We need a side-dump semi-trailer for contractors who haul gravel and broken rock to road jobs. They want to lay a load beside the road, to the left or the right, without lifting a tall body under power lines. It should carry 22 t and hold 15 m³ struck level. The driver works alone: he picks the side by hand, without tools and with no more than 200 N, and empties the trailer in 20 s. Damp gravel has to slide out, so the surface it leaves over must slope at least 40 degrees, and the load must leave the body at least 250 mm outside the tyres. A burst hose must not drop the body, and an empty body must come back under power.

It runs on US roads: 2,600 mm wide at most over everything, 48 ft (14.63 m) long at most, no trailer axle above 7 t. Many pits have no scale, so the driver must be able to read the axle load on the trailer. Keep it under 9.5 t empty. It couples to ordinary tractors: 2 in SAE J700 kingpin, coupler face 1,190 to 1,245 mm above the road, nothing ahead of the kingpin outside a 1,650 mm swing radius. The tractor gives 114 L/min of oil at 172 bar, two air lines and 12 V through an SAE J560 socket. Uncoupled, the trailer stands by itself; when it travels, whatever it stood on clears the road by 350 mm. Rear guard to FMVSS 223, lamps to FMVSS 108.

We plan 300 a year. It's a middle-priced trailer that has to live with rock, salt and careless loading. We're an ordinary trailer works: cutting, forming, machining, welding and painting in house, with foundries, forges, rubber shops and makers of running gear and hydraulics to buy from.

## Design

**What the load does**

The brief asks for 22 t, but people fill a body to the rim. If I build about 17 m³ and it is filled with dry gravel at 1.5 t/m³, it holds about 25.5 t. I size for 25 t, or 245 kN.

The discharge slope sets the body's shape. A wall that rises at some angle slopes outward, after tipping, by the tilt less that angle. A half-round trough has vertical lips, so at 95 degrees of tilt its last stretch would slope only 5 degrees. I choose a narrow floor, two short facets and flat side walls at 49 degrees. At 95 degrees the whole wall slopes 46. The section is about 1.64 m² and the tub is 10.45 m long inside, which gives 17.1 m³.

The shell is 6 mm wear steel of 450 HB. It is cut by laser and bent with large radii in four quarters, which are welded along the floor and at the middle. Its top edges fold over and are closed from below into boxes. Three box ribs stiffen it.

**Tipping both ways with one set of cylinders**

The tub has three pivots on each side, 1,540 apart across the trailer. They lie in open saddles. Hold down one side, push up at the centre, and the tub rolls over that side while the other lifts out.

Cylinders under the floor are the obvious layout. With the lower pin at 1,000 above the road and the upper one just under the floor, a cylinder is about 480 long closed and needs 1,100 of stroke. That means a telescopic one, and common telescopics don't pull. I need pull: the load's centre passes over the pivots near 58 degrees, and the tub must then be drawn back.

So one double-acting cylinder stands at each end of the tub, on the centre line, and pushes the peak of the end wall. It has 152.4 bore and 914 stroke, with 1,245 between the pins when the tub is down. From this geometry the tilt is 94.9 degrees.

- Push: 17.2 MPa × 18,240 mm² = 314 kN each. Both at 770 from the pivots give 483 kNm, against 245 × 0.77 = 189 kNm for the load. With a tub of about 3 t the margin is 2.3.
- Time: 2 × 18,240 mm² × 904 mm = 33 L, which takes 17.4 s at 114 L/min.
- Return: at full tilt the arm is down to 209. The rod sides pull 2 × 259 kN × 0.209 = 108 kNm, and the empty tub needs about 16.

A flow divider keeps the cylinders in step. Counterbalance valves on the barrels brake the tub once it is past centre and hold it if a hose bursts.

**Pivots and latches**

A stiff tub may rest on its end pivots alone. Then one end pivot carries half of 274 kN, or 68 kN on each saddle cheek. On a 76 mm bronze roller and a 20 mm cheek that is 45 MPa. The 50.8 mm C45 pin bends over 20 mm between the sleeve's end and the cheek's middle, which gives about 109 MPa with its grease bore. Each roller is 83 long; it bears on a cheek, and the outer one at each end of the tub also takes a hook.

For choosing the side, loose hinge pins at each corner lose: a driver can leave both sides free. Instead, two hooks at each end turn on shafts straight below the pivots, and a link joins their tails. One closes as the other opens, through 30 degrees. The pull on a closed hook runs through its shaft, so it has no lever to open it. A spring-loaded pin locks the setting, and the flag that serves as handle shows it.

Only the front saddles locate the tub lengthwise, with 3 of play at each disc. The others leave 10 so that the tub can grow.

**A frame that is shallow at the nose**

The fifth wheel fixes the coupler face; I put it at 1,210. A straight rail 520 deep above it would lift the tub by 255. A straight rail 265 deep fails at midspan, as the numbers show. If the middle saddles take 5/8 of the load, 153 kN stands 5,775 behind the kingpin and 5,340 ahead of the middle axle. That makes 425 kNm, and about 440 with the end saddles, or 220 per rail. The 265 section (150 × 15 flanges, 6 web) has 580 cm³ and would see 380 MPa; even at 22 t it is close to the yield of S355.

So the rail deepens from 265 at the neck to 520. The deep part has 1,330 cm³ and sees 165 MPa. Where the neck ends the moment is 96 kNm per rail, again 165 MPa. Tub and frame add nearly a fifth to these stresses, which leaves a factor of about 1.8 for bumps. That is against yield; fatigue at the welds, such as the bottom flange's butt joint 895 ahead of the middle saddles, has to be worked out before release. Plate crossmembers join the rails, and diagonals brace them against the tyres' scrub in tight turns.

**Axles**

The tub's centre puts 52 % of tub and load on the axles. With their share of frame and running gear, about 4 t, two axles would carry 8.5 t each at 22 t payload. Three carry about 6.2 t each at 25 t. They stand 1,240 apart.

Leaf springs would be cheaper, but air springs share the load through their common air, and their pressure drives a load gauge. Each spring sits 860 behind the beam's pivot and the axle 540, so 30 kN at a wheel is 19 kN at a spring rated 35. I use one wide 385 tyre at each end, since rock lodges between duals.

**Nose, legs and rear**

Fenders reach 280 ahead of the nose to keep spilled rock off the tractor's tyres. Their edges are rubber strips, which bend under a stone. The bought landing legs have 483 of travel and feet 400 above the road.

The guard is a 100 × 100 × 8 tube on posts under the rails. With 50 kN acting 365 outside a post it sees about 240 MPa. The 350 kN that the rule spreads over the guard, and the energy to be absorbed, still have to be worked out for tube, posts and welds.

**Making it**

At 300 a year I avoid patterns and forging dies for the structure. Frame, tub, saddles and beams are laser-cut plate, bent where needed, with sawn flat bar for most flanges and sawn tube for braces. They are MIG-welded in jigs, then blasted and painted. The hooks are cut from plate too, but zinc-plated. Pins, sleeves and rollers are turned from bar, and pivot sleeves are bored after they are welded to their plates, because the heat moves them. The many small fender washers earn a press tool, and the mud flaps a steel-rule die. Cylinders, axles, wheels, legs, air springs, valves and lamps are bought.

Assembly starts with the welded frame. Saddles, valves and tanks go on, then axles, wheels and legs, then the cylinders. The tub is lowered into its saddles; its middle lugs and locating discs are welded with it lying there, so that all rollers bear, and it is painted after that. Then come cylinder pins, hooks, fenders and lamps.

**Check against the brief**

- 22 t and 15 m³: met, sized for 25 t and 17.1 m³.
- Either side, alone, under 200 N: to be tested. I expect under 50 N at the lock pin; the handle's friction is unknown.
- 20 s: not shown. The lift takes 17.4 s at full flow, which leaves 2.6 for the last gravel to slide out; to be timed.
- Slope of 40 degrees: met on the drawing, 46 on the walls. The face at the lower end of each corner plate tapers over 260, so it slopes 46 too, and the groove beside it 40.4. Over 90 it would slope about 30, and a little gravel might stay there. A wall bent 1 degree too steep takes the groove to 39.6, so the taper must be longer.
- Load leaves 250 outside the tyres: met, about 330, from 1,608 at the lip less 1,278 at the tyre. How far the heap slumps back is to be tested.
- Burst hose: the valves hold the tub; to be tested. Return of an empty tub: met, 108 kNm against 16.
- Width 2,600: met on the drawing, 2,588 over the tub with its tarp stops, which leaves 12 for the spread of a welded frame; to be measured. The rear cap and panel stand 10 inside the tub's edge on each side, since flush with it their side lamps would take up the whole 2,600. Length: met, 14,160 from front fenders to guard.
- 7 t an axle: met on my estimate of 6.2; to be weighed. Readable load: met by the gauge.
- Empty mass under 9.5 t: met, 8.3 t.
- Kingpin, coupler height, oil, air and socket: met, with the coupler face at 1,210. Swing radius: met, 1,455.
- Stands alone: met on level ground; full, it puts about 22 t on legs that lift 25. Clearance of 350: met, 400.
- FMVSS 223: to be tested. FMVSS 108: missed as yet. Lamps are placed, but reflectors still have to be added. Places for them that fenders, legs and wheels don't hide have to be worked out, and the whole checked.
- Power lines: the far lip swings up to about 3,900. The brief sets no limit, so the buyer has to say whether that is low enough.
- Careless loading: missed. Wet gravel at 1.8 t/m³ fills the tub with 31 t, or about 7.2 t an axle, so it needs fill marks, and the frame a check at that load.
- Rock and salt: life not shown; wear plate, paint and zinc have to be tested.
- Cost: not costed.

The weak spots are my own trade-offs. Nothing stops a driver from latching the two ends to different sides, and tipping like that would wring the tub. An interlock must keep the cylinders from pushing until both ends are locked to the same side, at the cost of one valve and, at each latch, a sensor for the hook's side and another for the lock pin. Where the sensors sit out of the way of falling rock, and how a broken lead is kept from freeing the push, has to be worked out. A load that sticks whole can't be pulled back; about 70 % of it can. It would also hang 1,310 from the centre line, outside the tyre centres at 1,085, so tipping is for level ground with the tractor coupled. If it stays in to full tilt, the cylinders have to hold it back with about 350 kN each, close to the limit of their valves, and the end pivots and their brackets carry about three times the load that I sized them for. The driver has to stop before then, draw the load back and free it with the tub down. So a valve that senses the rod sides' pressure must stop the push while the cylinders can still draw a whole load back and the trailer stands safely. Its setting has to be worked out and tested, since too low a one would halt ordinary loads. The legs have only 83 of travel left on level ground, which lifts the kingpin about 120; soft or falling ground needs blocks. About 15 t rests on the fifth wheel, and the tractor must be rated for it.

The model below has neither the interlock nor the valve that stops the push yet, nor the reflectors. All three hold up its release, as do the longer taper of the corner plates, the fill marks and the sums left open above.

design.py (build123d, millimetres) builds the pieces and their assembly, and ends with product, the parts list, where each made piece names the folder of its shop programs. Its other words: bodies: what moves as one, the first standing still; joins: how the copies of a body hold; joints: a tree, each at 0 in the pose drawn; stops: copies that meet at the end of a range; loops: pins that close a linkage; springs: their two ends; cables: drawn only; order: each copy with the way it comes from, and how far; show: about six seconds of the product at work; stands: false if it is held, hung or bolted down; mounted: what a wall, door or bench holds; part_of: the larger machine; carries: the load of its use; yearly: how many are made in a year; spec: the ratings, loads, sizes and flows of such a product. Part 1 of 3:

FILE: design.py
"""Side dump semi-trailer. x runs back from the nose; the driver's side is -y."""

from math import acos, atan, cos, degrees, dist, hypot, pi, radians, sin, tan

from build123d import *


# Plate
LIGHT, PLATE, THICK, FLANGE_T, HEAVY = 4, 6, 10, 15, 20
BEND_R = {LIGHT: 8, PLATE: 20, THICK: 25, FLANGE_T: 45}
SEAT, LEAD_IN, CORNER_R = 0.3, 2, 6  # play of a round piece in a cut hole, the chamfer of a pin, and the corner of a plate
CLEAR = {8: 9, 12: 13.5, 16: 17.5, 20: 22, 24: 26}

# Frame
HALF_WIDTH, REAR_HALF = 1290, 1280  # the side lamps stand out from the rear cap by 10
RAIL_Y, FLANGE_W, RAIL_TOP, NECK_Z, RAIL_Z = 550, 150, 1485, 1220, 965
NECK_START, NECK_END, DEEP_FROM, RAIL_END = 130, 2750, 4750, 13510
WEB_SEAMS = (0, 4790, 10400, RAIL_END)
TAIL_FROM, TAIL_L, TAIL_DROP = 11750, 1660, 50  # the rails slope down behind the tub
BAR_L, SOLE_L = TAIL_FROM / 2, 4100  # top and bottom flanges are butt-welded from bars that the saw takes
WEB_IN, WEB_OUT, WEB_TOP = RAIL_Y - PLATE / 2, RAIL_Y + PLATE / 2, RAIL_TOP - FLANGE_T
FLANGE_IN, FLANGE_OUT = RAIL_Y - FLANGE_W / 2, RAIL_Y + FLANGE_W / 2
NECK_MEMBERS = (1500, 2600)
CROSSMEMBERS = (5170, 6115, 6295, 7350, 8400, 9250, 10450, 12330)
DIAGONALS, DIAGONAL_ANGLE = (6820, 7875, 8880, 10000, 11090, 11995), 29  # brace the frame against the tyres' scrub
DIAGONAL_L, DIAGONAL_W, DIAGONAL_H = 1190, 60, 40
DUCT_Y, DUCT_Z, DUCT_D, LOOM_Z, LEAD_D, UNDER_Z = 470, 1360, 100, 1330, 32, 930  # for hoses and harness
DRAIN_D = 8  # vents and drains each welded hollow
KINGPIN_X, COUPLER_L, BOLSTER_PITCH = 430, 1500, 250
NOSE_Z, NOSE_LINE, PLUG_Z = 1280, 1385, 1190
SOCKET_Y, SOCKET_BOLTS = 485, (-36.5, 36.5)  # SAE J560, two holes 2 7/8 in apart
GLADHAND_Y, OIL_Y, BULKHEAD_D = (-55, 55), (-495, -380), 26.4
ARM_X, ARM_Z, ARM_END, ARM_H, ARM_DEPTH, ARM_LAMP_Y = 20, 1405, 1075, 120, 90, 985
GUARD_X, GUARD_Z, GUARD_L, GUARD_H, GUARD_DEPTH = 6600, 1040, 280, 110, 70
TIE_HOOKS = [(2750, 1430), (3555, 1430), *[(x, 1380) for x in (5145, 5855, 7125, 7660, 8375, 8900)]]
CAP_ANGLE, WING_LOW, FLAP_Y, FLAP_W, FLAP_H, FLAP_Z, FLAP_BOLTS = 9, 915, 975, 610, 800, 940, (-255, -85, 85, 255)
FLAP_R, FLAP_EDGE = 15, 25
FLAP_HOLES = [(y, FLAP_H / 2 - FLAP_EDGE) for y in FLAP_BOLTS]
ID_LAMPS, TAIL_LAMPS = [(y, 1355) for y in (-200, 0, 200)], [(y, 1130) for y in (-1090, -850, 850, 1090)]
CLEARANCE_LAMPS, LICENCE_LAMP = [(-1200, 1250), (1200, 1250)], (0, 1240)
LICENCE_HOLES = [(y, 1115 + z) for y in (-89, 89) for z in (-60, 60)]  # for a 12 x 6 in plate
MARKER_D, OVAL_L, OVAL_W, SIDE_MARKER_Z = 59, 171, 62, 1230  # holes for the grommets of 2 in round and 6 in oval lamps
BUMPER_X, BUMPER_Z, BUMPER, BUMPER_L, BUMPER_WALL, TUBE_WALL = 13830, 540, 100, 2460, 8, 5

# Tub
MID, HALF_TUB, HOOD = 6205, 5228, 222  # its middle, from there to an end wall, and on to the fascia
TUB_FLOOR, FLOOR_HALF, FACET, FACET_ANGLES, WALL_ANGLE = 1515, 170, 150, (10, 30), 49
EDGE_Z, STRIP_Z, ROOF_ANGLE, RIDGE_HALF, CAP_Y = 2320, 2195, 19, 110, 1130
RIB_PITCH, RIB_W, RIB_DEPTH, RIB_FULL, RIB_TIP = 2590, 190, 92, 450, 750
GUSSET_ANGLE, GUSSET_Y, GUSSET_L, FASCIA_Z = 28, 120, 1290, 2795
CORNER = ((10, 5), (140, 53), (295, 86), (420, 96), (680, 8))  # down the corner, and out of it; the long taper sheds gravel when tipped
CORNER_TOP, CORNER_W, TARP_STOP_L, EAR_HOLE = 780, 200, 200, (812, 1875)

# Pivots and saddles
PIVOT_Y, PIVOT_Z, PIN_D, PIN_L, JOURNAL_D, PIN_TAP, PIN_BORE = 770, 1655, 50.8, 308, 50.6, 40, 17.5
SLEEVE_D, SLEEVE_BORE, SLEEVE_L, SET_SCREW_X = 82, 51, 140, 28
DISC_D, DISC_FACE_D, DISC_LEAD = 140, 100, 12  # a cone leads each disc in between the cheeks
DISC_PLAY = (3, 10, 10)  # the front saddles locate the tub, the others let it grow; the discs are set to the cheeks and welded with the tub lying there
ROLLER_D, ROLLER_L, SEAT_D = 76, 83, 76.4
NIPPLE_D, WAY_D, WAY_DEPTH, WAYS = 8, 4, 1, (SET_SCREW_X, 108)  # grease runs from a nipple through the pin to a groove under each roller
SHELF_L, SHELF_END, SHELF_LIP, GUSSET_X = 200, 915, 1385, 90
SADDLE_Z, CHEEK_X = RAIL_TOP + THICK, SHELF_L / 2 - HEAVY / 2
SADDLE_RIB_H, SADDLE_RIBS = 55, (-50, 100)
LIP_HOLES = [(x, SHELF_END, SHELF_LIP + 28) for x in (-45, 45)]
SADDLE_BOLTS = [(x, y) for x in (-45, 45) for y in (680, 820)]

# Cylinders
CYLINDER_X, LOWER_Z, CLOSED, STROKE, BORE, BARREL_D, ROD_D = 125, 1605, 1235, 914, 152.4, 172, 63.5
RESERVE = 10  # stroke in hand when the rollers seat
LUG_X = HOOD + THICK / 2 - CYLINDER_X  # from the cylinder's axis to the plates on both sides
SUPPORT_X = LUG_X + (THICK - FLANGE_T) / 2
EYE_D, EYE_L, BOSS_D, BOSS_L, BOSS_BORE = 76, 150, 70, 30, 38.4
CYLINDER_PIN_D, CYLINDER_PIN_L, KEEPER = 38.1, 232, 65  # one length above and below
PORTS, EYE_NIPPLE = (115, 180), Pos(15, 0, 0) * Rot(115, 0, 0) * Pos(0, 0, EYE_D / 2)  # the gun reaches a rod's eye through the gusset's slot

# Latches
SHAFT_Z, SHAFT_D, SHAFT_L, GROOVE_D, GROOVE_W, SWING = 1550, 30, 232, 28.6, 1.6, 30
HOOK_X, TAIL, GRIP_Z, LINK_W = SHELF_L / 2 + 1 + HEAVY / 2, 113, 190, 40
SHOULDER_D, SHOULDER_L, LINK_TAP, LINK_THREAD = 10, 16, 8, 13  # ISO 7379
SPACER_D, SPACER_WALL, SPACER_L = 25, 4, 100
HOOK_PLAY = 1.5  # round the roller and the lock pin, for the scatter of a welded frame
LINK_X = HOOK_X + HEAVY / 2 + SHOULDER_L / 2
LOCK_R, LOCK_ANGLE, LOCK_D, LOCK_HOLE, LOCK_L, LOCK_PULL = 135, 35, 19.05, 19.5, 240, 22
HANDLE_L, HANDLE_W, HANDLE_RIM, FINGER_GAP = 100, 130, 16, 42
SPRING_D, SPRING_WIRE, SPRING_L, COLLAR_D, COLLAR_T, GUIDE_D, CLIP_WIRE, CLIP_HOLE = 31, 2.5, 80, 32, 8, 24, 4, 4.5

# Landing gear
LEG_X, LEG_Y, LEG, LEG_TOP, FOOT = 3980, 700, 115, 1360, 280
LEG_LOW, FOOT_Z = 505, 400  # long legs, with 83 of their travel in hand on level ground
LEG_TRAVEL, LEG_SEAT, LEG_PLATE, LEG_PLATE_Z, LEG_GUSSET_X = 483, 635, 250, 1235, 60
LEG_BOLTS = [(x, LEG_PLATE_Z + 57 * row) for x in (-95, 95) for row in (-1.5, -0.5, 0.5, 1.5)]
DRIVE_Z, STUB_D, CROSS_D, CROSS_WALL, CROSS_L = 1290, 25, 33.7, 4, 920
CRANK_X, CRANK_Y, CRANK_Z, CRANK_D, CRANK_REACH, CRANK_THROW = 75, 940, 1213, 24, 285, 340
CROSS_BOLT_Y, CROSS_HOLE = 420, 8.5
BRACE, BRACE_WALL, BRACE_SLEEVE_L, BRACE_END, BRACE_FOOT_X, BRACE_FOOT_Z = 40, 3, 33, 30, 100, 650
BRACE_HEADS, TAB_DROP = (3570, 4850), 50

# Suspension, measured from a beam's pivot
AXLES, TYRE_R, TYRE_W, TRACK, BEAM_L, BEAM_Z, BEAM_SWING = (10305, 11545, 12785), 536, 385, 2170, 540, 715, 9
AXLE_D, BEAM_W, BUSH_D, BUSH_L, BUSH_WALL, HANGER_GAP, HANGER_FRONT, TIE = 127, 96, 127, 104, 8, 116, -130, 80
BUSH_FREE_D, BUSH_CORE_D, BUSH_LEAD, WEAR_D, WEAR_T = 119, 60, 3, 150, 5  # the bush's rubber is squeezed by 14 %
PIVOT_HOLE, ALIGN, CAM_D, CAM_SQUARE = 24.4, 6, 90, 13  # cams shift each pivot bolt by 6 either way to align its axle
WRAP_L, WRAP_ANGLE = 220, 160  # two shells round the axle, welded to it along its neutral axis only
DAMPER_TOP, DAMPER_FOOT, BAG_X, BAG_SEAT, BAG_STUDS, PISTON_H = (200, 190), (410, -75), 860, -105, (-45, 45), 110
STUD_CIRCLE, STUDS, DISC_Z, DISC_T = 285.75, 10, -70, 13  # ten-stud hub-piloted wheel, ISO 4107
TANKS, TANK_Z, TANK_D, TANK_SEAT, TANK_FOOT_Y = (9455, 11100), 1290, 240, 1150, 365
TANK_BOLTS, TANK_FEET, COCK_D, COCK_Z = [(x, z) for x in (-32, 32) for z in (1010, 1095)], (-32, 32), 13.2, -TANK_D / 2 - 8

# Fenders
FENDER_Y, FENDER_Z, SPINE_FLAT, WING, WING_ANGLE, WING_BOLT, RUBBER_LAP = 1000, 1315, 45, 92, 10, 60, 35
FENDERS = {"Front": (-280, 2743, 7, (800, 1625, 2420)), "Rear": (9770, 3581, 10, (9910, 10990, 12250))}  # start, length, bolts, brackets
OUTER_W, INNER_W, CLAMP = 203, 280, 60
BRACKET_W, BRACKET_H, BRACKET_TIP, SPINE_BOLTS, ARM_BOLT_X = 72, 130, 50, (-20, 20), 72
BRACKET_BOLTS = [(x, z) for x in SPINE_BOLTS for z in (40, 110)]

# Units bolted to a web: x, z, the rail, and the way that they face
UNITS = {"Document box": (3490, 1270, -1, -1), "Manual tube": (4330, 1415, -1, -1), "Control box": (9560, 1395, -1, -1),
         "Load gauge": (10570, 1385, -1, -1), "Relief valve": (250, 1390, 1, -1), "Flow divider": (520, 1390, 1, -1),
         "Height valve": (12585, 1090, -1, 1)}
UNIT_BOLTS, LEVER = (-40, 40), (200, 0, 110)

SIDES = (-1, 1)
LOW = (Align.CENTER, Align.CENTER, Align.MIN)


def polar(point, length, angle):
    return point[0] + length * cos(radians(angle)), point[1] + length * sin(radians(angle))


def beside(line, offset):
    """The line that runs to the left of a line."""
    points = [Vector(p) for p in line]
    lefts = [Vector(0, 0, 1).cross(b - a).normalized() for a, b in zip(points, points[1:])]
    return [tuple(p + (m + n) * (offset / (1 + m.dot(n))))[:2] for p, m, n in zip(points, lefts[:1] + lefts, lefts + lefts[-1:])]


def whole(half):
    return [(-u, v) for u, v in reversed(half)] + list(half)


def outline(*points, r=0):
    """A face with corners of radius r. A third number bows the edge that leaves a point to the left."""
    with BuildSketch() as sketch:
        with BuildLine():
            for a, b in zip(points, points[1:] + points[:1]):
                SagittaArc(a[:2], b[:2], a[2]) if a[2:] else Line(a, b[:2])
        make_face()
        if r:
            fillet(sketch.vertices(), r)
    return sketch.sketch


def folded(line, t, plane, start, end, r=None):
    """Bent plate, from the middle line of its section."""
    with BuildPart() as plate:
        with BuildSketch(plane.offset(start)):
            with BuildLine():
                FilletPolyline(*line, radius=(r or BEND_R[t]) + t / 2)
            trace(line_width=t)
        extrude(amount=end - start)
    return plate.part


def turned(*profile):
    """A solid about z, from points (radius, z)."""
    with BuildPart() as solid:
        with BuildSketch(Plane.XZ):
            Polygon(*profile, align=None)
        revolve(axis=Axis.Z)
    return solid.part


def holes(d, *points):
    with Locations(*points):
        Circle(d / 2, mode=Mode.SUBTRACT)


def aim(point, way):
    return Plane(point, z_dir=way).location


def rod(d, start, end, mode=Mode.ADD):
    with Locations(aim(start, Vector(end) - Vector(start))):
        Cylinder(d / 2, dist(start, end), align=LOW, mode=mode)


def block(low, high, mode=Mode.ADD):
    with Locations(low):
        Box(*(Vector(high) - Vector(low)), align=Align.MIN, mode=mode)


def on_wall(up, out=0):
    """A point of the tub's section: up its side wall from the last facet, and out from the middle of the plate."""
    return polar(polar(FLOOR[-1], up, WALL_ANGLE), out, WALL_ANGLE - 90)


def roof(y):
    """Height of the hood's underside."""
    return EAVE[1] + (EAVE[0] - y) * tan(radians(ROOF_ANGLE))


def sole(x):
    """Height of the rail's underside."""
    return NECK_Z - (NECK_Z - RAIL_Z) * min(max((x - NECK_END) / (DEEP_FROM - NECK_END), 0), 1)


def damper_length(swing):
    return dist(DAMPER_TOP, tuple(Vector(DAMPER_FOOT).rotate(Axis.Z, swing))[:2])


def wing_bolts(fender):
    _, length, count, _ = FENDERS[fender]
    return [100 + i * round((length - 200) / (count - 1)) for i in range(count)]


# Worked-out sizes
SIN, COS = sin(radians(WALL_ANGLE)), cos(radians(WALL_ANGLE))
FLOOR = [(FLOOR_HALF, TUB_FLOOR)]
for facet_angle in FACET_ANGLES:
    FLOOR.append(polar(FLOOR[-1], FACET, facet_angle))
EDGE_Y, LIP_R = HALF_WIDTH - PLATE / 2, BEND_R[PLATE] + PLATE / 2
APEX = on_wall((EDGE_Y - FLOOR[-1][0]) / COS)
EDGE = [APEX, (EDGE_Y, EDGE_Z), polar((EDGE_Y, EDGE_Z), (STRIP_Z + PLATE / 2 * (1 + COS) - EDGE_Z) / SIN, WALL_ANGLE)]
LIP_CENTRE = (EDGE_Y - LIP_R, APEX[1] - LIP_R / tan(radians(45 - WALL_ANGLE / 2)))
EAVE = polar(LIP_CENTRE, LIP_R + PLATE / 2, 90 - ROOF_ANGLE)
ROOF = [(RIDGE_HALF, roof(RIDGE_HALF)), EAVE]
STRIP_UP = (STRIP_Z + PLATE / 2 * (1 + COS) - FLOOR[-1][1]) / SIN
NOTCH_UP = STRIP_UP - 20
WALL_REACH = (PIVOT_Y - FLOOR[-1][0]) * SIN - (PIVOT_Z - FLOOR[-1][1]) * COS - PLATE / 2  # from a pivot to the side wall
RIB_LINE = whole([*beside([(0, TUB_FLOOR), *FLOOR, on_wall(RIB_FULL)], -RIB_DEPTH)[1:], on_wall(RIB_TIP, 12)])
GUSSET_TOP = (GUSSET_Y, roof(GUSSET_Y) - 35)
FLANGE_LINE = [(x, sole(x) + FLANGE_T / 2) for x in (NECK_START, NECK_END, DEEP_FROM, RAIL_END)]
CAP_Z, CAP_START = RAIL_TOP - TAIL_DROP, TAIL_FROM + TAIL_L
REAR_Y = REAR_HALF - PLATE / 2
WING_TOP = CAP_Z - (REAR_Y - FLANGE_OUT - 5) * tan(radians(CAP_ANGLE))
CAP_LINE = [(FLANGE_OUT + 5, CAP_Z - PLATE / 2), (REAR_Y, WING_TOP - PLATE / 2), (REAR_Y, FLAP_Z + 40)]
CAP_X = (CAP_START + RAIL_END) / 2
ABS_LAMP = Pos(CAP_X, -CAP_LINE[0][0], CAP_LINE[0][1]) * Rot(CAP_ANGLE, 0, 0) * Pos(0, -380, PLATE / 2)
LEAD_HOLES = [(ARM_X + ARM_DEPTH - 25, ARM_Z), (GUARD_X, GUARD_Z), (CAP_X - 30, LOOM_Z - 60)]
TUBE_HOLES = [(UNITS[name][0], UNITS[name][1] - 100) for name in ("Control box", "Load gauge")]
FENDER_STATIONS = [x for *_, brackets in FENDERS.values() for x in brackets]
BRACKET_REACH, ARM_GAP = FENDER_Y - WEB_OUT, ARM_Z - ARM_H / 2 - FENDER_Z
END_BOLTS = {"Front": [(ARM_BOLT_X + x, 0) for x in SPINE_BOLTS], "Rear": [(RAIL_END - BRACKET_REACH, y) for y in SPINE_BOLTS]}
STATIONS = (MID - HALF_TUB, MID, MID + HALF_TUB)
UPPER_Z = LOWER_Z + CLOSED + RESERVE
TUB_ARM, FRAME_ARM = hypot(PIVOT_Y, UPPER_Z - PIVOT_Z), hypot(PIVOT_Y, LOWER_Z - PIVOT_Z)
TILT = -sum(way * degrees(acos((TUB_ARM**2 + FRAME_ARM**2 - length**2) / (2 * TUB_ARM * FRAME_ARM)))
            for way, length in ((1, CLOSED + RESERVE), (-1, CLOSED + STROKE)))
TAIL_AT, LOCK_AT = polar((0, 0), TAIL, -90 - SWING / 2), polar((0, 0), LOCK_R, LOCK_ANGLE - 90)
LOCK_Y, LOCK_Z = PIVOT_Y + LOCK_AT[0], SHAFT_Z + LOCK_AT[1]
SPRING_X = THICK / 2 - GUSSET_X
LOCK_START = HOOK_X + HEAVY / 2 - 2 - LOCK_L
CLIP_X = SPRING_X + SPRING_L + COLLAR_T + CLIP_WIRE / 2
SHAFT_START = HOOK_X + HEAVY / 2 + 4 - SHAFT_L
GROOVE_X = -SHELF_L / 2 - 0.5
BRACES = [((LEG_X + way * BRACE_FOOT_X, BRACE_FOOT_Z), (x, sole(x) - TAB_DROP)) for way, x in zip(SIDES, BRACE_HEADS)]
BRACE_SPANS = [round(dist(*ends), 1) for ends in BRACES]
BRACE_Y = LEG_Y - LEG / 2 - BRACE / 2
HANGER_H, AXLE_AT = RAIL_Z - BEAM_Z, (BEAM_L, TYRE_R - BEAM_Z)
BEAM_BACK = [(0, 88), (BEAM_L + 20, 25), (BAG_X - 110, BAG_SEAT - THICK)]
BAG_HOLES = [(x - BEAM_L + BAG_X - RAIL_END + SOLE_L / 2, y) for x in AXLES for y in BAG_STUDS]


# ---- Frame

def make_web(number):
    start, end = WEB_SEAMS[number:number + 2]
    with BuildPart() as web:  # the same on both rails, so each has the holes for the other's units
        with BuildSketch(Plane.XZ.shift_origin((-(start + end) / 2, 0, 0))) as sketch:
            Polygon((0, WEB_TOP), (0, NOSE_Z + 10), *beside(FLANGE_LINE, FLANGE_T / 2), (RAIL_END, WEB_TOP - TAIL_DROP),
                    (CAP_START, WEB_TOP - TAIL_DROP), (TAIL_FROM, WEB_TOP), align=None)
            fillet(sketch.vertices().sort_by_distance((DEEP_FROM, RAIL_Z))[0], 2 * BEND_R[FLANGE_T])
            holes(CLEAR[12], *[(station + x, FENDER_Z + z) for station in FENDER_STATIONS for x, z in BRACKET_BOLTS], *[(tank + x, z) for tank in TANKS for x, z in TANK_BOLTS])
            holes(CLEAR[8], *[(x + dx, z) for x, z, *_ in UNITS.values() for dx in UNIT_BOLTS])
            holes(50, (LEG_X, DRIVE_Z))
            holes(LEAD_D, *LEAD_HOLES, *TUBE_HOLES)
            with Locations(*[(MID + way * (HALF_TUB + LINK_X), WEB_TOP) for way in SIDES]):
                RectangleRounded(24, 130, 8, mode=Mode.SUBTRACT)  # the latch link passes here
            with Locations((start, 0)):
                Rectangle(end - start, RAIL_TOP, align=Align.MIN, mode=Mode.INTERSECT)
        extrude(amount=PLATE / 2, both=True)
    return web.part


def make_flange_bar(length, points=()):
    with BuildPart() as bar:
        with BuildSketch():
            Rectangle(length, FLANGE_W)
            if points:
                holes(CLEAR[12], *points)
        extrude(amount=FLANGE_T)
    return bar.part


def make_neck_flange():
    return folded([*FLANGE_LINE[:-1], (RAIL_END - 2 * SOLE_L, FLANGE_LINE[-1][1])], FLANGE_T, Plane.XZ, -FLANGE_W / 2, FLANGE_W / 2)


def make_coupler_plate():
    z = NECK_Z - THICK / 2
    with BuildPart() as plate:
        add(folded([(0, NOSE_Z - 6), (NECK_START - 20, z), (COUPLER_L, z)], THICK, Plane.XZ, -FLANGE_OUT - 15, FLANGE_OUT + 15))
        with Locations((KINGPIN_X, 0, NECK_Z)):
            Hole(73.5 / 2)
    return plate.part


def make_bolster():
    with BuildPart() as bolster:
        with BuildSketch(Plane.YZ):
            add(outline((0, NECK_Z), (FLANGE_IN - 20, NECK_Z), (FLANGE_IN - 5, NECK_Z + FLANGE_T + 15), (WEB_IN, NECK_Z + FLANGE_T + 15),
                        (WEB_IN, NECK_Z + 105), (0, NECK_Z + 105)))
            holes(3 * DRAIN_D, (FLANGE_IN - 75, NECK_Z))
            mirror(about=Plane.YZ)
        extrude(amount=HEAVY / 2, both=True)
    return bolster.part

def make_nose_plate():
    with BuildPart() as plate:
        with BuildSketch(Plane.YZ):
            add(outline(*whole([(FLANGE_OUT, NOSE_Z), (FLANGE_OUT, RAIL_TOP)]), r=6))
            holes(50, (SOCKET_Y, NOSE_LINE))
            holes(CLEAR[8], *[(SOCKET_Y, NOSE_LINE + z) for z in SOCKET_BOLTS])
            holes(27, *[(y, NOSE_LINE) for y in GLADHAND_Y + OIL_Y])
            holes(27, *[(y, NOSE_LINE) for y in (-240, -160, 160, 230, 300, 370)])  # for optional lines
        extrude(amount=-PLATE)
    return plate.part


def make_nose_deck():
    with BuildPart() as deck:
        with BuildSketch():
            add(outline((0, -FLANGE_IN), (430, -FLANGE_IN), (430, 30 - FLANGE_IN, 300), (430, FLANGE_IN - 30), (430, FLANGE_IN), (0, FLANGE_IN)))
        extrude(amount=-PLATE)
    return deck.part

def make_crossmember(low, windows, top=((FLANGE_IN, WEB_TOP - 20, 110),), arch=60, t=PLATE):
    """A plate between the webs, with corners clipped for the rails' welds."""
    low += FLANGE_T
    with BuildPart() as member:
        with BuildSketch(Plane.YZ):
            add(outline((-WEB_IN, WEB_TOP - 20), (-WEB_IN, low + 20), (20 - WEB_IN, low), (-FLANGE_IN, low, arch), (FLANGE_IN, low),
                        (WEB_IN - 20, low), (WEB_IN, low + 20), (WEB_IN, WEB_TOP - 20), *top, (-FLANGE_IN, WEB_TOP - 20)))
            for window in windows:
                add(outline(*window, r=25), mode=Mode.SUBTRACT)
                add(outline(*[(-y, z) for y, z in window], r=25), mode=Mode.SUBTRACT)
            holes(DUCT_D, (-DUCT_Y, DUCT_Z), (DUCT_Y, DUCT_Z))
        extrude(amount=t / 2, both=True)
    return member.part


def make_neck_member():
    return make_crossmember(NECK_Z, [((70, 1300), (340, 1290), (340, 1380), (70, 1360))], ((FLANGE_IN, WEB_TOP - 20, 55),), 20)


def make_deep_member():
    return make_crossmember(RAIL_Z, [((60, 1110), (420, 1070), (400, 1300), (60, 1260))])


def make_support(low, windows, arch):
    """One of the two plates that carry a cylinder's lower pin."""
    with BuildPart() as support:
        add(make_crossmember(low, windows, ((FLANGE_IN - 5, WEB_TOP - 20),), arch, FLANGE_T))
        with BuildSketch(Plane.YZ):
            add(outline((0, WEB_TOP - 20), (WEB_IN, WEB_TOP - 20), (WEB_IN - 20, WEB_TOP), (FLANGE_IN - 5, WEB_TOP), (FLANGE_IN - 5, RAIL_TOP),
                        (160, LOWER_Z - 75, 18), (55, LOWER_Z, -15), (0, LOWER_Z + 55)))
            mirror(about=Plane.YZ)
            holes(BOSS_D + SEAT, (0, LOWER_Z))
            holes(CLEAR[16], (0, LOWER_Z - KEEPER))
        extrude(amount=FLANGE_T / 2, both=True)
    return support.part


def make_front_support():
    return make_support(NECK_Z, [((110, 1300), (330, 1300), (330, 1400), (110, 1440))], 10)


def make_rear_support():
    return make_support(RAIL_Z, [((110, 1320), (330, 1300), (330, 1400), (110, 1440)), ((90, 1110), (400, 1070), (400, 1210), (90, 1250))], 60)


def make_pin_boss():
    with BuildPart() as boss:
        Cylinder(BOSS_D / 2, BOSS_L, align=LOW)
        Hole(BOSS_BORE / 2)
        chamfer(boss.edges().filter_by(GeomType.CIRCLE), 1)
    return boss.part


def make_gusset(low, bow, window=()):
    """One of the two plates under a saddle's shelf."""
    low, lip = low + FLANGE_T, SHELF_END - THICK
    with BuildPart() as gusset:
        with BuildSketch(Plane.YZ):
            add(outline((WEB_OUT, WEB_TOP - 15), (WEB_OUT, low + 15), (WEB_OUT + 15, low), (FLANGE_OUT - 10, low, bow), (lip - 20, SHELF_LIP),
                        (lip, SHELF_LIP), (lip, RAIL_TOP - 28), (lip - 28, RAIL_TOP), (FLANGE_OUT + 15, RAIL_TOP), (FLANGE_OUT + 2, WEB_TOP - 2),
                        (WEB_OUT + 15, WEB_TOP - 2)))
            if window:
                add(outline(*window, r=20), mode=Mode.SUBTRACT)
            holes(LOCK_HOLE, (LOCK_Y, LOCK_Z))
        extrude(amount=THICK / 2, both=True)
    return gusset.part


def make_short_gusset():
    return make_gusset(NECK_Z, 10)


def make_long_gusset():
    return make_gusset(RAIL_Z, 68, ((590, 1190), (740, 1390), (590, 1390)))


def make_shelf():
    y, z = SHELF_END - THICK / 2, RAIL_TOP + THICK / 2
    with BuildPart() as shelf:
        add(folded([(FLANGE_IN + 20, z), (y, z), (y, SHELF_LIP)], THICK, Plane.YZ, -SHELF_L / 2, SHELF_L / 2))
        with Locations(*[(*at, SADDLE_Z) for at in SADDLE_BOLTS]):
            Hole(CLEAR[20] / 2, THICK)
        with Locations(*[aim(point, (0, 1, 0)) for point in LIP_HOLES]):
            Hole(CLEAR[12] / 2, THICK)
    return shelf.part


def make_rear_panel():
    with BuildPart() as panel:
        with BuildSketch(Plane.YZ):
            add(outline(*whole([(FLANGE_OUT + 10, RAIL_Z), (FLANGE_OUT + 35, WING_LOW), (REAR_HALF, WING_LOW), (REAR_HALF, WING_TOP),
                                (FLANGE_OUT + 5, CAP_Z)]), r=25))
            holes(MARKER_D, *ID_LAMPS, *CLEARANCE_LAMPS, LICENCE_LAMP)
            holes(7, *LICENCE_HOLES)
            holes(CLEAR[12], *[(side * FENDER_Y + y, FENDER_Z - LIGHT - z) for side in SIDES for y, z in BRACKET_BOLTS])
            holes(CLEAR[8], *[(side * FLAP_Y + y, FLAP_Z) for side in SIDES for y in FLAP_BOLTS])
            with Locations(*TAIL_LAMPS):
                SlotOverall(OVAL_L, OVAL_W, mode=Mode.SUBTRACT)
        extrude(amount=PLATE)
    return panel.part


def make_rear_cap():
    with BuildPart() as cap:
        add(folded(whole(CAP_LINE), PLATE, Plane.YZ, CAP_START, RAIL_END))
        with Locations(ABS_LAMP, *[aim((CAP_X, side * REAR_HALF, SIDE_MARKER_Z), (0, side, 0)) for side in SIDES]):
            Hole(MARKER_D / 2, PLATE)
    return cap.part


def make_box_tube(width, height, wall, length, bolts=()):
    with BuildPart() as tube:
        with BuildSketch(Plane.YZ):
            RectangleRounded(width, height, 2 * wall)
            RectangleRounded(width - 2 * wall, height - 2 * wall, wall, mode=Mode.SUBTRACT)
        extrude(amount=length / 2, both=True)
        for x in bolts:
            rod(CLEAR[16], (x, 0, -height), (x, 0, height), Mode.SUBTRACT)
    return tube.part


def make_diagonal():
    return make_box_tube(DIAGONAL_W, DIAGONAL_H, TUBE_WALL, DIAGONAL_L)


def make_bumper():
    return make_box_tube(BUMPER, BUMPER, BUMPER_WALL, BUMPER_L)


def make_bumper_post():
    x, z, back = BUMPER_X - BUMPER / 2, BUMPER_Z + BUMPER / 2, RAIL_END + PLATE
    with BuildPart() as post:
        with BuildSketch(Plane.XZ):
            add(outline((RAIL_END - 230, RAIL_Z), (RAIL_END - 230, RAIL_Z - 60), (x - 90, z - 90), (x, z - 90), (x, z), (x + 85, z),
                        (back + 30, LOOM_Z - 100), (back, LOOM_Z - 100), (back, RAIL_Z)))
        extrude(amount=FLANGE_T / 2, both=True)
    return post.part


def make_lamp_arm():
    x, z = ARM_X + LIGHT / 2, (ARM_H - LIGHT) / 2
    with BuildPart() as arm:
        add(folded([(ARM_X + ARM_DEPTH, -z), (x, -z), (x, z), (ARM_X + ARM_DEPTH, z)], LIGHT, Plane.XZ, -ARM_END, -WEB_OUT))
        with Locations(aim((ARM_X, ARM_LAMP_Y, 0), (-1, 0, 0))):
            Hole(MARKER_D / 2, LIGHT)
        with Locations(*[(x, FENDER_Y, 0) for x, _ in END_BOLTS["Front"]]):
            Hole(CLEAR[12] / 2)
    return arm.part


def make_arm_end():
    with BuildPart() as end:
        with BuildSketch(Plane.XZ):
            RectangleRounded(ARM_DEPTH, ARM_H, 10)
            holes(MARKER_D, (0, 0))
        extrude(amount=-LIGHT)
    return end.part


def make_lamp_guard():
    x = (GUARD_L - LIGHT) / 2
    with BuildPart() as guard:
        add(folded(whole([(x, GUARD_DEPTH - LIGHT / 2), (x, 0)]), LIGHT, Plane.XY, -GUARD_H / 2, GUARD_H / 2))
        with BuildSketch(Plane.XZ):
            SlotOverall(OVAL_L, OVAL_W)
        extrude(amount=-GUARD_DEPTH, mode=Mode.SUBTRACT)
    return guard.part


def make_tie_hook():
    return folded([(LIGHT / 2, 35), (LIGHT / 2, -35), (48, -35), (48, 0)], LIGHT, Plane.YZ, -15, 15)


# ---- Landing gear mounts

def make_leg_bracket():
    with BuildPart() as bracket:
        with BuildSketch(Plane.XZ.offset(-LEG_SEAT)):
            with Locations((0, LEG_PLATE_Z)):
                RectangleRounded(LEG_PLATE, LEG_PLATE, CORNER_R)
            holes(CLEAR[16], *LEG_BOLTS)
            holes(40, (0, DRIVE_Z), (0, 2 * LEG_PLATE_Z - DRIVE_Z))  # fits either way up
        extrude(amount=FLANGE_T)
    return bracket.part


def make_leg_gusset():
    return make_plate(LEG_SEAT - FLANGE_T - WEB_OUT, LEG_PLATE, THICK, r=0)


def make_leg_member():
    """Carries a leg gusset's moment across to the other leg."""
    return make_crossmember(LEG_PLATE_Z - LEG_PLATE / 2 - 25, [((70, 1190), (320, 1190), (320, 1320), (70, 1300))], ((FLANGE_IN, WEB_TOP - 20, 55),), 20)


def make_brace(number):
    span = BRACE_SPANS[number]
    return make_box_tube(BRACE, BRACE, BRACE_WALL, span + 2 * BRACE_END, (-span / 2, span / 2))


def make_brace_sleeve():
    return make_tube(SPACER_D, SPACER_WALL, BRACE_SLEEVE_L)  # keeps the bolt from crushing the brace


def make_brace_tab(number):
    x = BRACE_HEADS[number]
    top = [(dx, sole(x + dx) - sole(x) + TAB_DROP) for dx in (55, -55)]
    with BuildPart() as tab:
        with BuildSketch(Plane.XZ):
            add(outline(*top, (-30, -12, -18), (30, -12)))
            holes(CLEAR[16], (0, 0))
        extrude(amount=THICK / 2, both=True)
    return tab.part


def make_cross_shaft():
    with BuildPart() as shaft:
        Cylinder(CROSS_D / 2, CROSS_L)
        Cylinder(CROSS_D / 2 - CROSS_WALL, CROSS_L, mode=Mode.SUBTRACT)
        for way in SIDES:  # the second hole is marked off from its stub when the legs are on
            rod(CROSS_HOLE, (-CROSS_D, 0, way * CROSS_BOLT_Y), (CROSS_D, 0, way * CROSS_BOLT_Y), Mode.SUBTRACT)
    return shaft.part


# ---- Suspension

def make_hanger_plate():
    with BuildPart() as plate:
        with BuildSketch(Plane.XZ):
            add(outline((HANGER_FRONT, HANGER_H), (HANGER_FRONT, -25), (-60, -75), (55, -75), (115, 80), (245, 150), (245, HANGER_H), r=6))
            SlotCenterToCenter(2 * ALIGN, PIVOT_HOLE, mode=Mode.SUBTRACT)
            holes(20.4, DAMPER_TOP)
        extrude(amount=THICK / 2, both=True)
    return plate.part


def make_alignment_cam():
    with BuildPart() as cam:
        with BuildSketch():
            with Locations((0, ALIGN)):
                Circle(CAM_D / 2)
            holes(PIVOT_HOLE, (0, 0))
            with Locations((0, ALIGN + 27)):
                Rectangle(CAM_SQUARE, CAM_SQUARE, mode=Mode.SUBTRACT)  # for a 1/2 in drive
        extrude(amount=THICK)
    return cam.part


def make_cam_guide():
    gap, top = CAM_D / 2 + SEAT, CAM_D / 2 + ALIGN + 2
    with BuildPart() as guide:
        with BuildSketch():
            add(outline(*whole([(gap + 15, top + 15), (gap + 15, -30), (gap, -30), (gap, top)]), r=5))
        extrude(amount=THICK)
    return guide.part


def make_hanger_front():
    return make_plate(HANGER_H + 20, HANGER_GAP, THICK, r=0)  # boxes the hanger against side loads


def make_hanger_tie():
    return make_box_tube(TIE, TIE, TUBE_WALL, 2 * FLANGE_OUT)


def make_beam_side():
    seat, axle = BAG_SEAT - THICK, AXLE_AT[1]
    with BuildPart() as side:
        with BuildSketch(Plane.XZ):
            add(outline(*BEAM_BACK, (BAG_X + 100, seat), (BAG_X + 100, seat - 45), (BAG_X + 40, axle), (380, axle), (-20, -85)))
            Circle(88)
            holes(BUSH_D + SEAT, (0, 0))
            holes(AXLE_D + 2 * PLATE + SEAT, AXLE_AT)
            holes(20.4, DAMPER_FOOT)
        extrude(amount=THICK / 2, both=True)
    return side.part


def make_beam_cap():
    """Closes a beam's side round the axle's wraps; measured from the axle."""
    tail = BAG_X - BEAM_L + 20
    with BuildPart() as cap:
        with BuildSketch(Plane.XZ):
            add(outline((-120, 0), (-120, -10), (-60, -106), (60, -106), (tail, -10), (tail, 0)))
            holes(AXLE_D + 2 * PLATE + SEAT, (0, 0))
        extrude(amount=THICK / 2, both=True)
    return cap.part


def make_axle_wrap():
    with BuildPart() as wrap:
        with BuildSketch(Plane.YZ):
            with BuildLine():
                CenterArc((0, 0), (AXLE_D + PLATE) / 2, 90 - WRAP_ANGLE / 2, WRAP_ANGLE)
            trace(line_width=PLATE)
        extrude(amount=WRAP_L / 2, both=True)
    return wrap.part


def make_beam_top():
    """Boxes the beam from the damper to the spring's seat."""
    nose, knee, tail = (Vector(point) for point in beside(BEAM_BACK, -12))
    line = [knee + (nose - knee) * 0.2, knee, knee + (tail - knee) * 0.95]
    return folded(line, PLATE, Plane.XZ, THICK - BEAM_W / 2, BEAM_W / 2 - THICK)


def make_plate(length, width, t, d=0, points=(), r=CORNER_R):
    """A rectangle on z = 0 with round corners and a pattern of holes."""
    with BuildPart() as plate:
        with BuildSketch():
            RectangleRounded(length, width, r) if r else Rectangle(length, width)
            if d:
                holes(d, *points)
        extrude(amount=t)
    return plate.part


def make_beam_floor():
    return make_plate(350, BEAM_W - 2 * THICK, THICK, r=0)


def make_spring_seat():
    return make_plate(210, 200, THICK, CLEAR[12], [(0, 0)], 30)


def make_tube(d, wall, length):
    with BuildPart() as tube:
        Cylinder(d / 2, length, align=LOW)
        Hole(d / 2 - wall)
    return tube.part


def make_bush_sleeve():
    with BuildPart() as sleeve:
        add(make_tube(BUSH_D, BUSH_WALL, BUSH_L))
        chamfer(sleeve.edges().filter_by(GeomType.CIRCLE).group_by(SortBy.RADIUS)[0], BUSH_LEAD)
        chamfer(sleeve.edges().filter_by(GeomType.CIRCLE).group_by(SortBy.RADIUS)[-1], 1)
    return sleeve.part


def make_tank_bracket():
    y, z = WEB_IN - LIGHT / 2, TANK_SEAT - LIGHT / 2
    with BuildPart() as bracket:
        add(folded([(y, RAIL_Z + FLANGE_T + 8), (y, z), (TANK_FOOT_Y - 30, z)], LIGHT, Plane.YZ, -55, 55))
        with Locations(*[aim((x, WEB_IN, z), (0, 1, 0)) for x, z in TANK_BOLTS], *[(x, TANK_FOOT_Y, TANK_SEAT) for x in TANK_FEET]):
            Hole(CLEAR[12] / 2, LIGHT)
    return bracket.part


# ---- Tub. Its end pieces are measured outward from the middle of the end wall.

def make_shell(side):
    with BuildPart() as shell:  # four quarters, joined along the floor and at the middle
        add(folded([(0, TUB_FLOOR), *FLOOR, *EDGE], PLATE, Plane.YZ, 0, HALF_TUB + HOOD))
        with Locations(Pos(HALF_TUB - PLATE / 2, *on_wall(NOTCH_UP)) * Rot(WALL_ANGLE, 0, 0)):  # only the boxed edge runs on past the end wall
            Box(2 * HOOD, HALF_WIDTH, HALF_WIDTH, align=(Align.MIN, Align.MAX, Align.CENTER), mode=Mode.SUBTRACT)
        if side < 0:
            mirror(about=Plane.XZ, mode=Mode.REPLACE)
    return shell.part


def make_edge_strip():
    """Closes the boxed top edge from below."""
    with BuildPart() as strip:
        with BuildSketch():
            Rectangle(HALF_TUB + HOOD, round(EDGE[-1][0] + 12 - on_wall(STRIP_UP)[0]), align=(Align.CENTER, Align.MIN))
            holes(DRAIN_D, *[(way * HALF_TUB / 2, 40) for way in SIDES])
        extrude(amount=PLATE / 2, both=True)
    return strip.part


def make_end_wall():
    under = beside([(0, TUB_FLOOR), *FLOOR, APEX], -30)[:-1]
    up = next(n for n in range(round(dist(FLOOR[-1], APEX)), 0, -1) if on_wall(n, -PLATE / 2)[1] < roof(on_wall(n, -PLATE / 2)[0]))
    y = on_wall(up, -PLATE / 2)[0]
    with BuildPart() as wall:
        with BuildSketch(Plane.YZ):
            add(outline(*under, (PIVOT_Y, PIVOT_Z - DISC_D / 2, -20), (PIVOT_Y + DISC_D / 2, PIVOT_Z, 45), on_wall(NOTCH_UP - 0.5, 25),
                        on_wall(NOTCH_UP - 0.5, -PLATE / 2), on_wall(up, -PLATE / 2), (y - 10, roof(y - 10)),
                        (RIDGE_HALF + 10, roof(RIDGE_HALF + 10)), (RIDGE_HALF - 10, roof(RIDGE_HALF)), (0, roof(RIDGE_HALF))))
            holes(SLEEVE_D + SEAT, (PIVOT_Y, PIVOT_Z))
            holes(DRAIN_D, on_wall(175, -30))
            holes(20, EAR_HOLE)
            mirror(about=Plane.YZ)
        extrude(amount=PLATE / 2, both=True)
    return wall.part


def make_hood():
    return folded(beside(whole([ROOF[0], polar(EAVE, 10, -ROOF_ANGLE)]), PLATE / 2), PLATE, Plane.YZ, -PLATE - PLATE / 2, HOOD)


def make_fascia():
    with BuildPart() as fascia:
        with BuildSketch(Plane.YZ):
            add(outline(*whole([(RIDGE_HALF, roof(RIDGE_HALF) + PLATE), (CAP_Y, roof(CAP_Y) + PLATE), (CAP_Y, roof(CAP_Y) - 80), (250, FASCIA_Z)])))
            holes(BOSS_D + SEAT, (0, UPPER_Z))
            holes(CLEAR[16], (KEEPER, UPPER_Z))
        extrude(amount=THICK / 2, both=True)
    return fascia.part


def make_edge_cap():
    low = STRIP_Z - PLATE / 2
    with BuildPart() as cap:
        with BuildSketch(Plane.YZ.shift_origin((0, -CAP_Y, 0))):
            add(outline((CAP_Y, roof(CAP_Y) + PLATE), (HALF_WIDTH - 15, roof(HALF_WIDTH - 15) + PLATE), (HALF_WIDTH, LIP_CENTRE[1]), (HALF_WIDTH, EDGE_Z),
                        (EDGE[-1][0], low), (on_wall(NOTCH_UP)[0], low), (CAP_Y, roof(CAP_Y) - 135)))
        extrude(amount=PLATE / 2, both=True)
    return cap.part

def make_end_gusset():
    with BuildPart() as gusset:
        with BuildSketch(Plane.XZ):
            add(outline((PLATE / 2, 0), (PLATE / 2, -GUSSET_L), (30, -GUSSET_L), (HOOD, -150), (HOOD, 0)))
            holes(25, (70, -470), (70, -600))
            with Locations((140, -150)):
                SlotOverall(170, 40, rotation=90, mode=Mode.SUBTRACT)
        extrude(amount=THICK / 2, both=True)
    return gusset.part


def make_pin_plate():
    edge = beside([GUSSET_TOP, polar(GUSSET_TOP, 140, GUSSET_ANGLE - 90)], -THICK / 2)
    with BuildPart() as plate:  # carries the inner end of the rod's pin
        with BuildSketch(Plane.YZ):
            add(outline(*whole([(RIDGE_HALF - 15, roof(RIDGE_HALF)), *edge])))
            holes(BOSS_D + SEAT, (0, UPPER_Z))
        extrude(amount=THICK / 2, both=True)
    return plate.part


def make_pivot_gusset():
    with BuildPart() as gusset:  # stands square to the side wall
        with BuildSketch(Plane.XZ):
            add(outline((-PLATE / 2, SLEEVE_D / 2), (-PLATE / 2, WALL_REACH), (-190, WALL_REACH), (-190, WALL_REACH - 15), (-42, 90), (-42, SLEEVE_D / 2)))
        extrude(amount=THICK / 2, both=True)
    return gusset.part

def make_corner_plate():
    """A faceted chamfer between side wall and end wall. x runs down their corner, z out of it."""
    with BuildLine(Plane.XZ) as section:
        FilletPolyline(*CORNER, radius=BEND_R[PLATE])
    skin = Shell([Face.extrude(edge.moved(Pos(0, -CORNER_W, 0)), (0, 2 * CORNER_W, 0)) for edge in section.edges()])
    skin = Shell((skin & Rot(45, 0, 0) * Box(CORNER_TOP, CORNER_W, CORNER_W, align=Align.MIN)).faces())
    return Solid.thicken(skin, PLATE if skin.faces()[0].normal_at().Z > 0 else -PLATE)


def make_rib_plate():
    with BuildPart() as plate:
        with BuildSketch(Plane.YZ):
            Polygon(*beside(whole([*FLOOR, on_wall(RIB_TIP)]), -PLATE / 2), *beside(RIB_LINE, -PLATE)[::-1], align=None)
        extrude(amount=PLATE / 2, both=True)
    return plate.part


def make_rib_core():
    line = whole([*FLOOR, on_wall(RIB_FULL - 40)])
    with BuildPart() as core:  # inside the middle rib, under its lugs
        with BuildSketch(Plane.YZ):
            add(outline(*beside(line, -PLATE / 2), *beside(line, PLATE / 2 - RIB_DEPTH)[::-1], r=25))
        extrude(amount=THICK / 2, both=True)
    return core.part


def make_rib_strap():
    with BuildPart() as strap:
        add(folded(RIB_LINE, PLATE, Plane.YZ, PLATE - RIB_W / 2, RIB_W / 2 - PLATE))
        with Locations(*[(way * RIB_W / 4, 0, TUB_FLOOR - RIB_DEPTH) for way in SIDES]):
            Hole(DRAIN_D / 2, PLATE)
    return strap.part


def make_middle_lug():
    reach = WALL_REACH - RIB_DEPTH
    with BuildPart() as lug:
        with BuildSketch(Plane.YZ):
            add(outline((-130, reach), (-60, -36, -34), (60, -36), (130, reach)))
            holes(SLEEVE_D + SEAT, (0, 0))
        extrude(amount=HEAVY / 2, both=True)
    return lug.part


def make_tarp_stop():
    line = beside([EDGE[1], EDGE[2]], PLATE / 2 + LIGHT / 2)
    knee = polar(line[0], -85, WALL_ANGLE)
    toe = polar(knee, 45, WALL_ANGLE - 90)
    return folded([polar(line[0], -30, WALL_ANGLE), knee, toe, (HALF_WIDTH + 8, toe[1])], LIGHT, Plane.YZ, -TARP_STOP_L / 2, TARP_STOP_L / 2)


# ---- Pivots, saddles and cylinder pins

def make_pivot_sleeve():
    with BuildPart() as sleeve:
        Cylinder(SLEEVE_D / 2, SLEEVE_L)
        Hole(SLEEVE_BORE / 2)
        chamfer(sleeve.edges().filter_by(GeomType.CIRCLE), 1)
        rod(16, (0, 0, SET_SCREW_X), (SLEEVE_D, 0, SET_SCREW_X), Mode.SUBTRACT)
        rod(NIPPLE_D, (0, 0, -SET_SCREW_X), (0, SLEEVE_D, -SET_SCREW_X), Mode.SUBTRACT)
    return sleeve.part


def make_ring(d, bore, t):
    return make_tube(d, (d - bore) / 2, t)


def make_sleeve_disc():
    bore = (SLEEVE_D + SEAT) / 2
    return turned((bore, 0), (DISC_D / 2, 0), (DISC_D / 2, HEAVY - DISC_LEAD), (DISC_FACE_D / 2, HEAVY), (bore, HEAVY))


def make_pivot_pin():
    end, bore = PIN_L / 2, PIN_BORE / 2
    journal = end - ROLLER_L - 1
    with BuildPart() as pin:  # tapped M20 at both ends, where the bolts close its grease way; fits either way round
        add(turned((bore, 0), (PIN_D / 2, 0), (PIN_D / 2, journal - 1), (JOURNAL_D / 2, journal), (JOURNAL_D / 2, end - LEAD_IN), (JOURNAL_D / 2 - LEAD_IN, end),
                   (10, end), (10, end - PIN_TAP), (bore, end - PIN_TAP)))
        for z in WAYS:
            with Locations((0, 0, z - WAY_D)):
                add(make_ring(PIN_D + 2, PIN_D - 2 * WAY_DEPTH, 2 * WAY_D), mode=Mode.SUBTRACT)
            rod(WAY_D, (0, 0, z), (0, PIN_D, z), Mode.SUBTRACT)
        mirror(about=Plane.XY)
    return pin.part


def make_roller():
    with BuildPart() as roller:
        add(make_ring(ROLLER_D, PIN_D, ROLLER_L))
        chamfer(roller.edges().filter_by(GeomType.CIRCLE), 1)
    return roller.part


def make_end_washer():
    return make_ring(ROLLER_D - 2, CLEAR[20], THICK)


def make_saddle_base():
    return make_plate(SHELF_L, 235, FLANGE_T, CLEAR[20], [(x, y - PIVOT_Y) for x, y in SADDLE_BOLTS])


def make_saddle_cheek():
    base, r = SADDLE_Z + FLANGE_T - PIVOT_Z, SEAT_D / 2
    with BuildPart() as cheek:
        with BuildSketch(Plane.YZ):
            add(outline((-110, base), (110, base), (110, -30, -12), (72, 42), (55, 42), (r, 0, r), (-r, 0), (-52, 30), (-68, 30), (-110, -70)))
            holes(SHAFT_D + SEAT, (0, SHAFT_Z - PIVOT_Z))
        extrude(amount=HEAVY / 2, both=True)
    return cheek.part


def make_saddle_rib():
    return make_plate(2 * CHEEK_X - HEAVY, SADDLE_RIB_H, THICK, r=0)  # ties the cheeks against braking


def make_pin(d, length, lead=LEAD_IN):
    with BuildPart() as pin:
        Cylinder(d / 2, length, align=LOW)
        chamfer(pin.edges().filter_by(GeomType.CIRCLE), lead)
    return pin.part


def make_cylinder_pin():
    return make_pin(CYLINDER_PIN_D, CYLINDER_PIN_L)


def make_tab(length, width, t, near, far=0):
    """A round-ended strip on z = 0, with a hole at the origin and one at its other end."""
    with BuildPart() as tab:
        with BuildSketch():
            with Locations((length / 2, 0)):
                SlotCenterToCenter(length, width)
            holes(near, (0, 0))
            if far:
                holes(far, (length, 0))
        extrude(amount=t)
    return tab.part


def make_pin_keeper():
    return make_tab(KEEPER, 62, THICK, CYLINDER_PIN_D + SEAT, CLEAR[16])


# ---- Latches

def make_hook(lock):
    """Drawn closed, about its shaft; +y is outboard."""
    up, r = PIVOT_Z - SHAFT_Z, ROLLER_D / 2 + HOOK_PLAY
    tail = [(*polar((0, 0), LOCK_R + 32, -118), -35), polar((0, 0), LOCK_R + 32, LOCK_ANGLE - 76)] if lock else [(-62, -122, -22), (-2, -138)]
    with BuildPart() as hook:
        with BuildSketch(Plane.YZ):
            add(outline((25, up + r), (31, up + 96, -10), (-22, up + 108, -32), (-122, up - 40), (-80, -20), *tail, (48, 12, -12), (12, 48),
                        (-r, up - 45), (-r, up, r * (1 - 0.5**0.5)), (0, up + r)))
            holes(SHAFT_D + SEAT, (0, 0))
            holes(LINK_TAP, TAIL_AT)
            if lock:
                holes(16, (0, GRIP_Z))
                holes(LOCK_D + 2 * HOOK_PLAY, LOCK_AT, polar((0, 0), LOCK_R, LOCK_ANGLE - SWING - 90))
        extrude(amount=HEAVY / 2, both=True)
    return hook.part


def make_hook_shaft():
    with BuildPart() as shaft:
        add(make_pin(SHAFT_D, SHAFT_L, 1))
        with Locations((0, 0, GROOVE_X - GROOVE_W - SHAFT_START)):
            add(make_ring(SHAFT_D + 2, GROOVE_D, GROOVE_W), mode=Mode.SUBTRACT)  # for a DIN 471 circlip
    return shaft.part


def make_latch_link():
    return make_tab(2 * PIVOT_Y, LINK_W, FLANGE_T, SHOULDER_D + SEAT, SHOULDER_D + SEAT)


def make_flag_spacer():
    return make_tube(SPACER_D, SPACER_WALL, SPACER_L)


def make_flag():
    with BuildPart() as flag:  # shows which side is latched, and is the latch's handle
        with BuildSketch():
            add(outline((-26, -25), (165, -25), (195, 0), (165, 25), (-26, 25), r=10))
            holes(CLEAR[16], (0, 0))
        extrude(amount=THICK)
    return flag.part


def make_lock_pin():
    with BuildPart() as pin:
        add(make_pin(LOCK_D, LOCK_L))
        rod(CLIP_HOLE, (-LOCK_D, 0, CLIP_X - LOCK_START), (LOCK_D, 0, CLIP_X - LOCK_START), Mode.SUBTRACT)
    return pin.part


def make_lock_handle():
    """A loop for a gloved hand, in line with the lock pin. Its nose rests on the gusset."""
    window = HANDLE_RIM + FINGER_GAP - HANDLE_L
    with BuildPart() as handle:
        with BuildSketch(Plane.XZ):
            add(outline(*whole([(26, 0), (HANDLE_W / 2, window + 8), (HANDLE_W / 2, -HANDLE_L)]), r=THICK))
            with Locations((0, window - FINGER_GAP / 2)):
                RectangleRounded(HANDLE_W - 2 * HANDLE_RIM, FINGER_GAP, THICK, mode=Mode.SUBTRACT)
            Rectangle(LOCK_D + SEAT, 2 * (SPRING_X - THICK - LOCK_START), mode=Mode.SUBTRACT)
        extrude(amount=THICK / 2, both=True)
    return handle.part


def make_lock_collar():
    """Seats the spring; its sleeve ends the pull."""
    bore, sleeve = LOCK_HOLE / 2, LOCK_PULL - SPRING_L
    return turned((bore, COLLAR_T), (COLLAR_D / 2, COLLAR_T), (COLLAR_D / 2, 0), (GUIDE_D / 2, 0), (GUIDE_D / 2, sleeve + 0.5), (GUIDE_D / 2 - 0.5, sleeve), (bore, sleeve))


def make_lock_spring():
    """The room that the coil takes as fitted."""
    return make_tube(SPRING_D, SPRING_WIRE, SPRING_L)


# ---- Fenders and flaps

def wing(way):
    """The middle plane of a spine's sloping wing, at its row of bolts."""
    return Pos(0, way * SPINE_FLAT, -LIGHT / 2) * Rot(-way * WING_ANGLE, 0, 0) * Pos(0, way * WING_BOLT, 0)


def make_fender_bracket():
    """Measured from the corner between the web and the spine's back."""
    with BuildPart() as bracket:
        add(folded([(LIGHT / 2, BRACKET_H), (LIGHT / 2, LIGHT / 2), (BRACKET_REACH + BRACKET_TIP, LIGHT / 2)], LIGHT, Plane.YZ, -BRACKET_W / 2, BRACKET_W / 2))
        with Locations(*[aim((x, 0, z), (0, -1, 0)) for x, z in BRACKET_BOLTS], *[(x, BRACKET_REACH, LIGHT) for x in SPINE_BOLTS]):
            Hole(CLEAR[12] / 2, LIGHT)
    return bracket.part


def make_bracket_rib():
    tip, clip = BRACKET_REACH + BRACKET_TIP - 8, LIGHT + 12
    with BuildPart() as rib:
        with BuildSketch(Plane.YZ):
            add(outline((clip, LIGHT), (tip, LIGHT), (tip, 30), (45, BRACKET_H - 6), (LIGHT, BRACKET_H - 6), (LIGHT, clip)))
            add(outline((50, 28), (tip - 105, 28), (50, BRACKET_H - 34), r=10), mode=Mode.SUBTRACT)
        extrude(amount=LIGHT / 2, both=True)
    return rib.part


def make_fender_spacer():
    return make_tube(SPACER_D, SPACER_WALL, ARM_GAP)  # hangs a front spine's nose from its lamp arm


def make_spine(fender):
    start, length, _, brackets = FENDERS[fender]
    knee = (SPINE_FLAT, -LIGHT / 2)
    with BuildPart() as spine:
        add(folded(whole([knee, polar(knee, WING, -WING_ANGLE)]), LIGHT, Plane.YZ, 0, length, BEND_R[PLATE]))
        with Locations(*[(x + dx - start, 0, 0) for x in brackets for dx in SPINE_BOLTS], *[(x - start, y, 0) for x, y in END_BOLTS[fender]]):
            Hole(CLEAR[12] / 2, LIGHT)
        with Locations(*[wing(way) * Pos(x, 0, 0) for way in SIDES for x in wing_bolts(fender)]):
            Hole(CLEAR[8] / 2, LIGHT)
    return spine.part
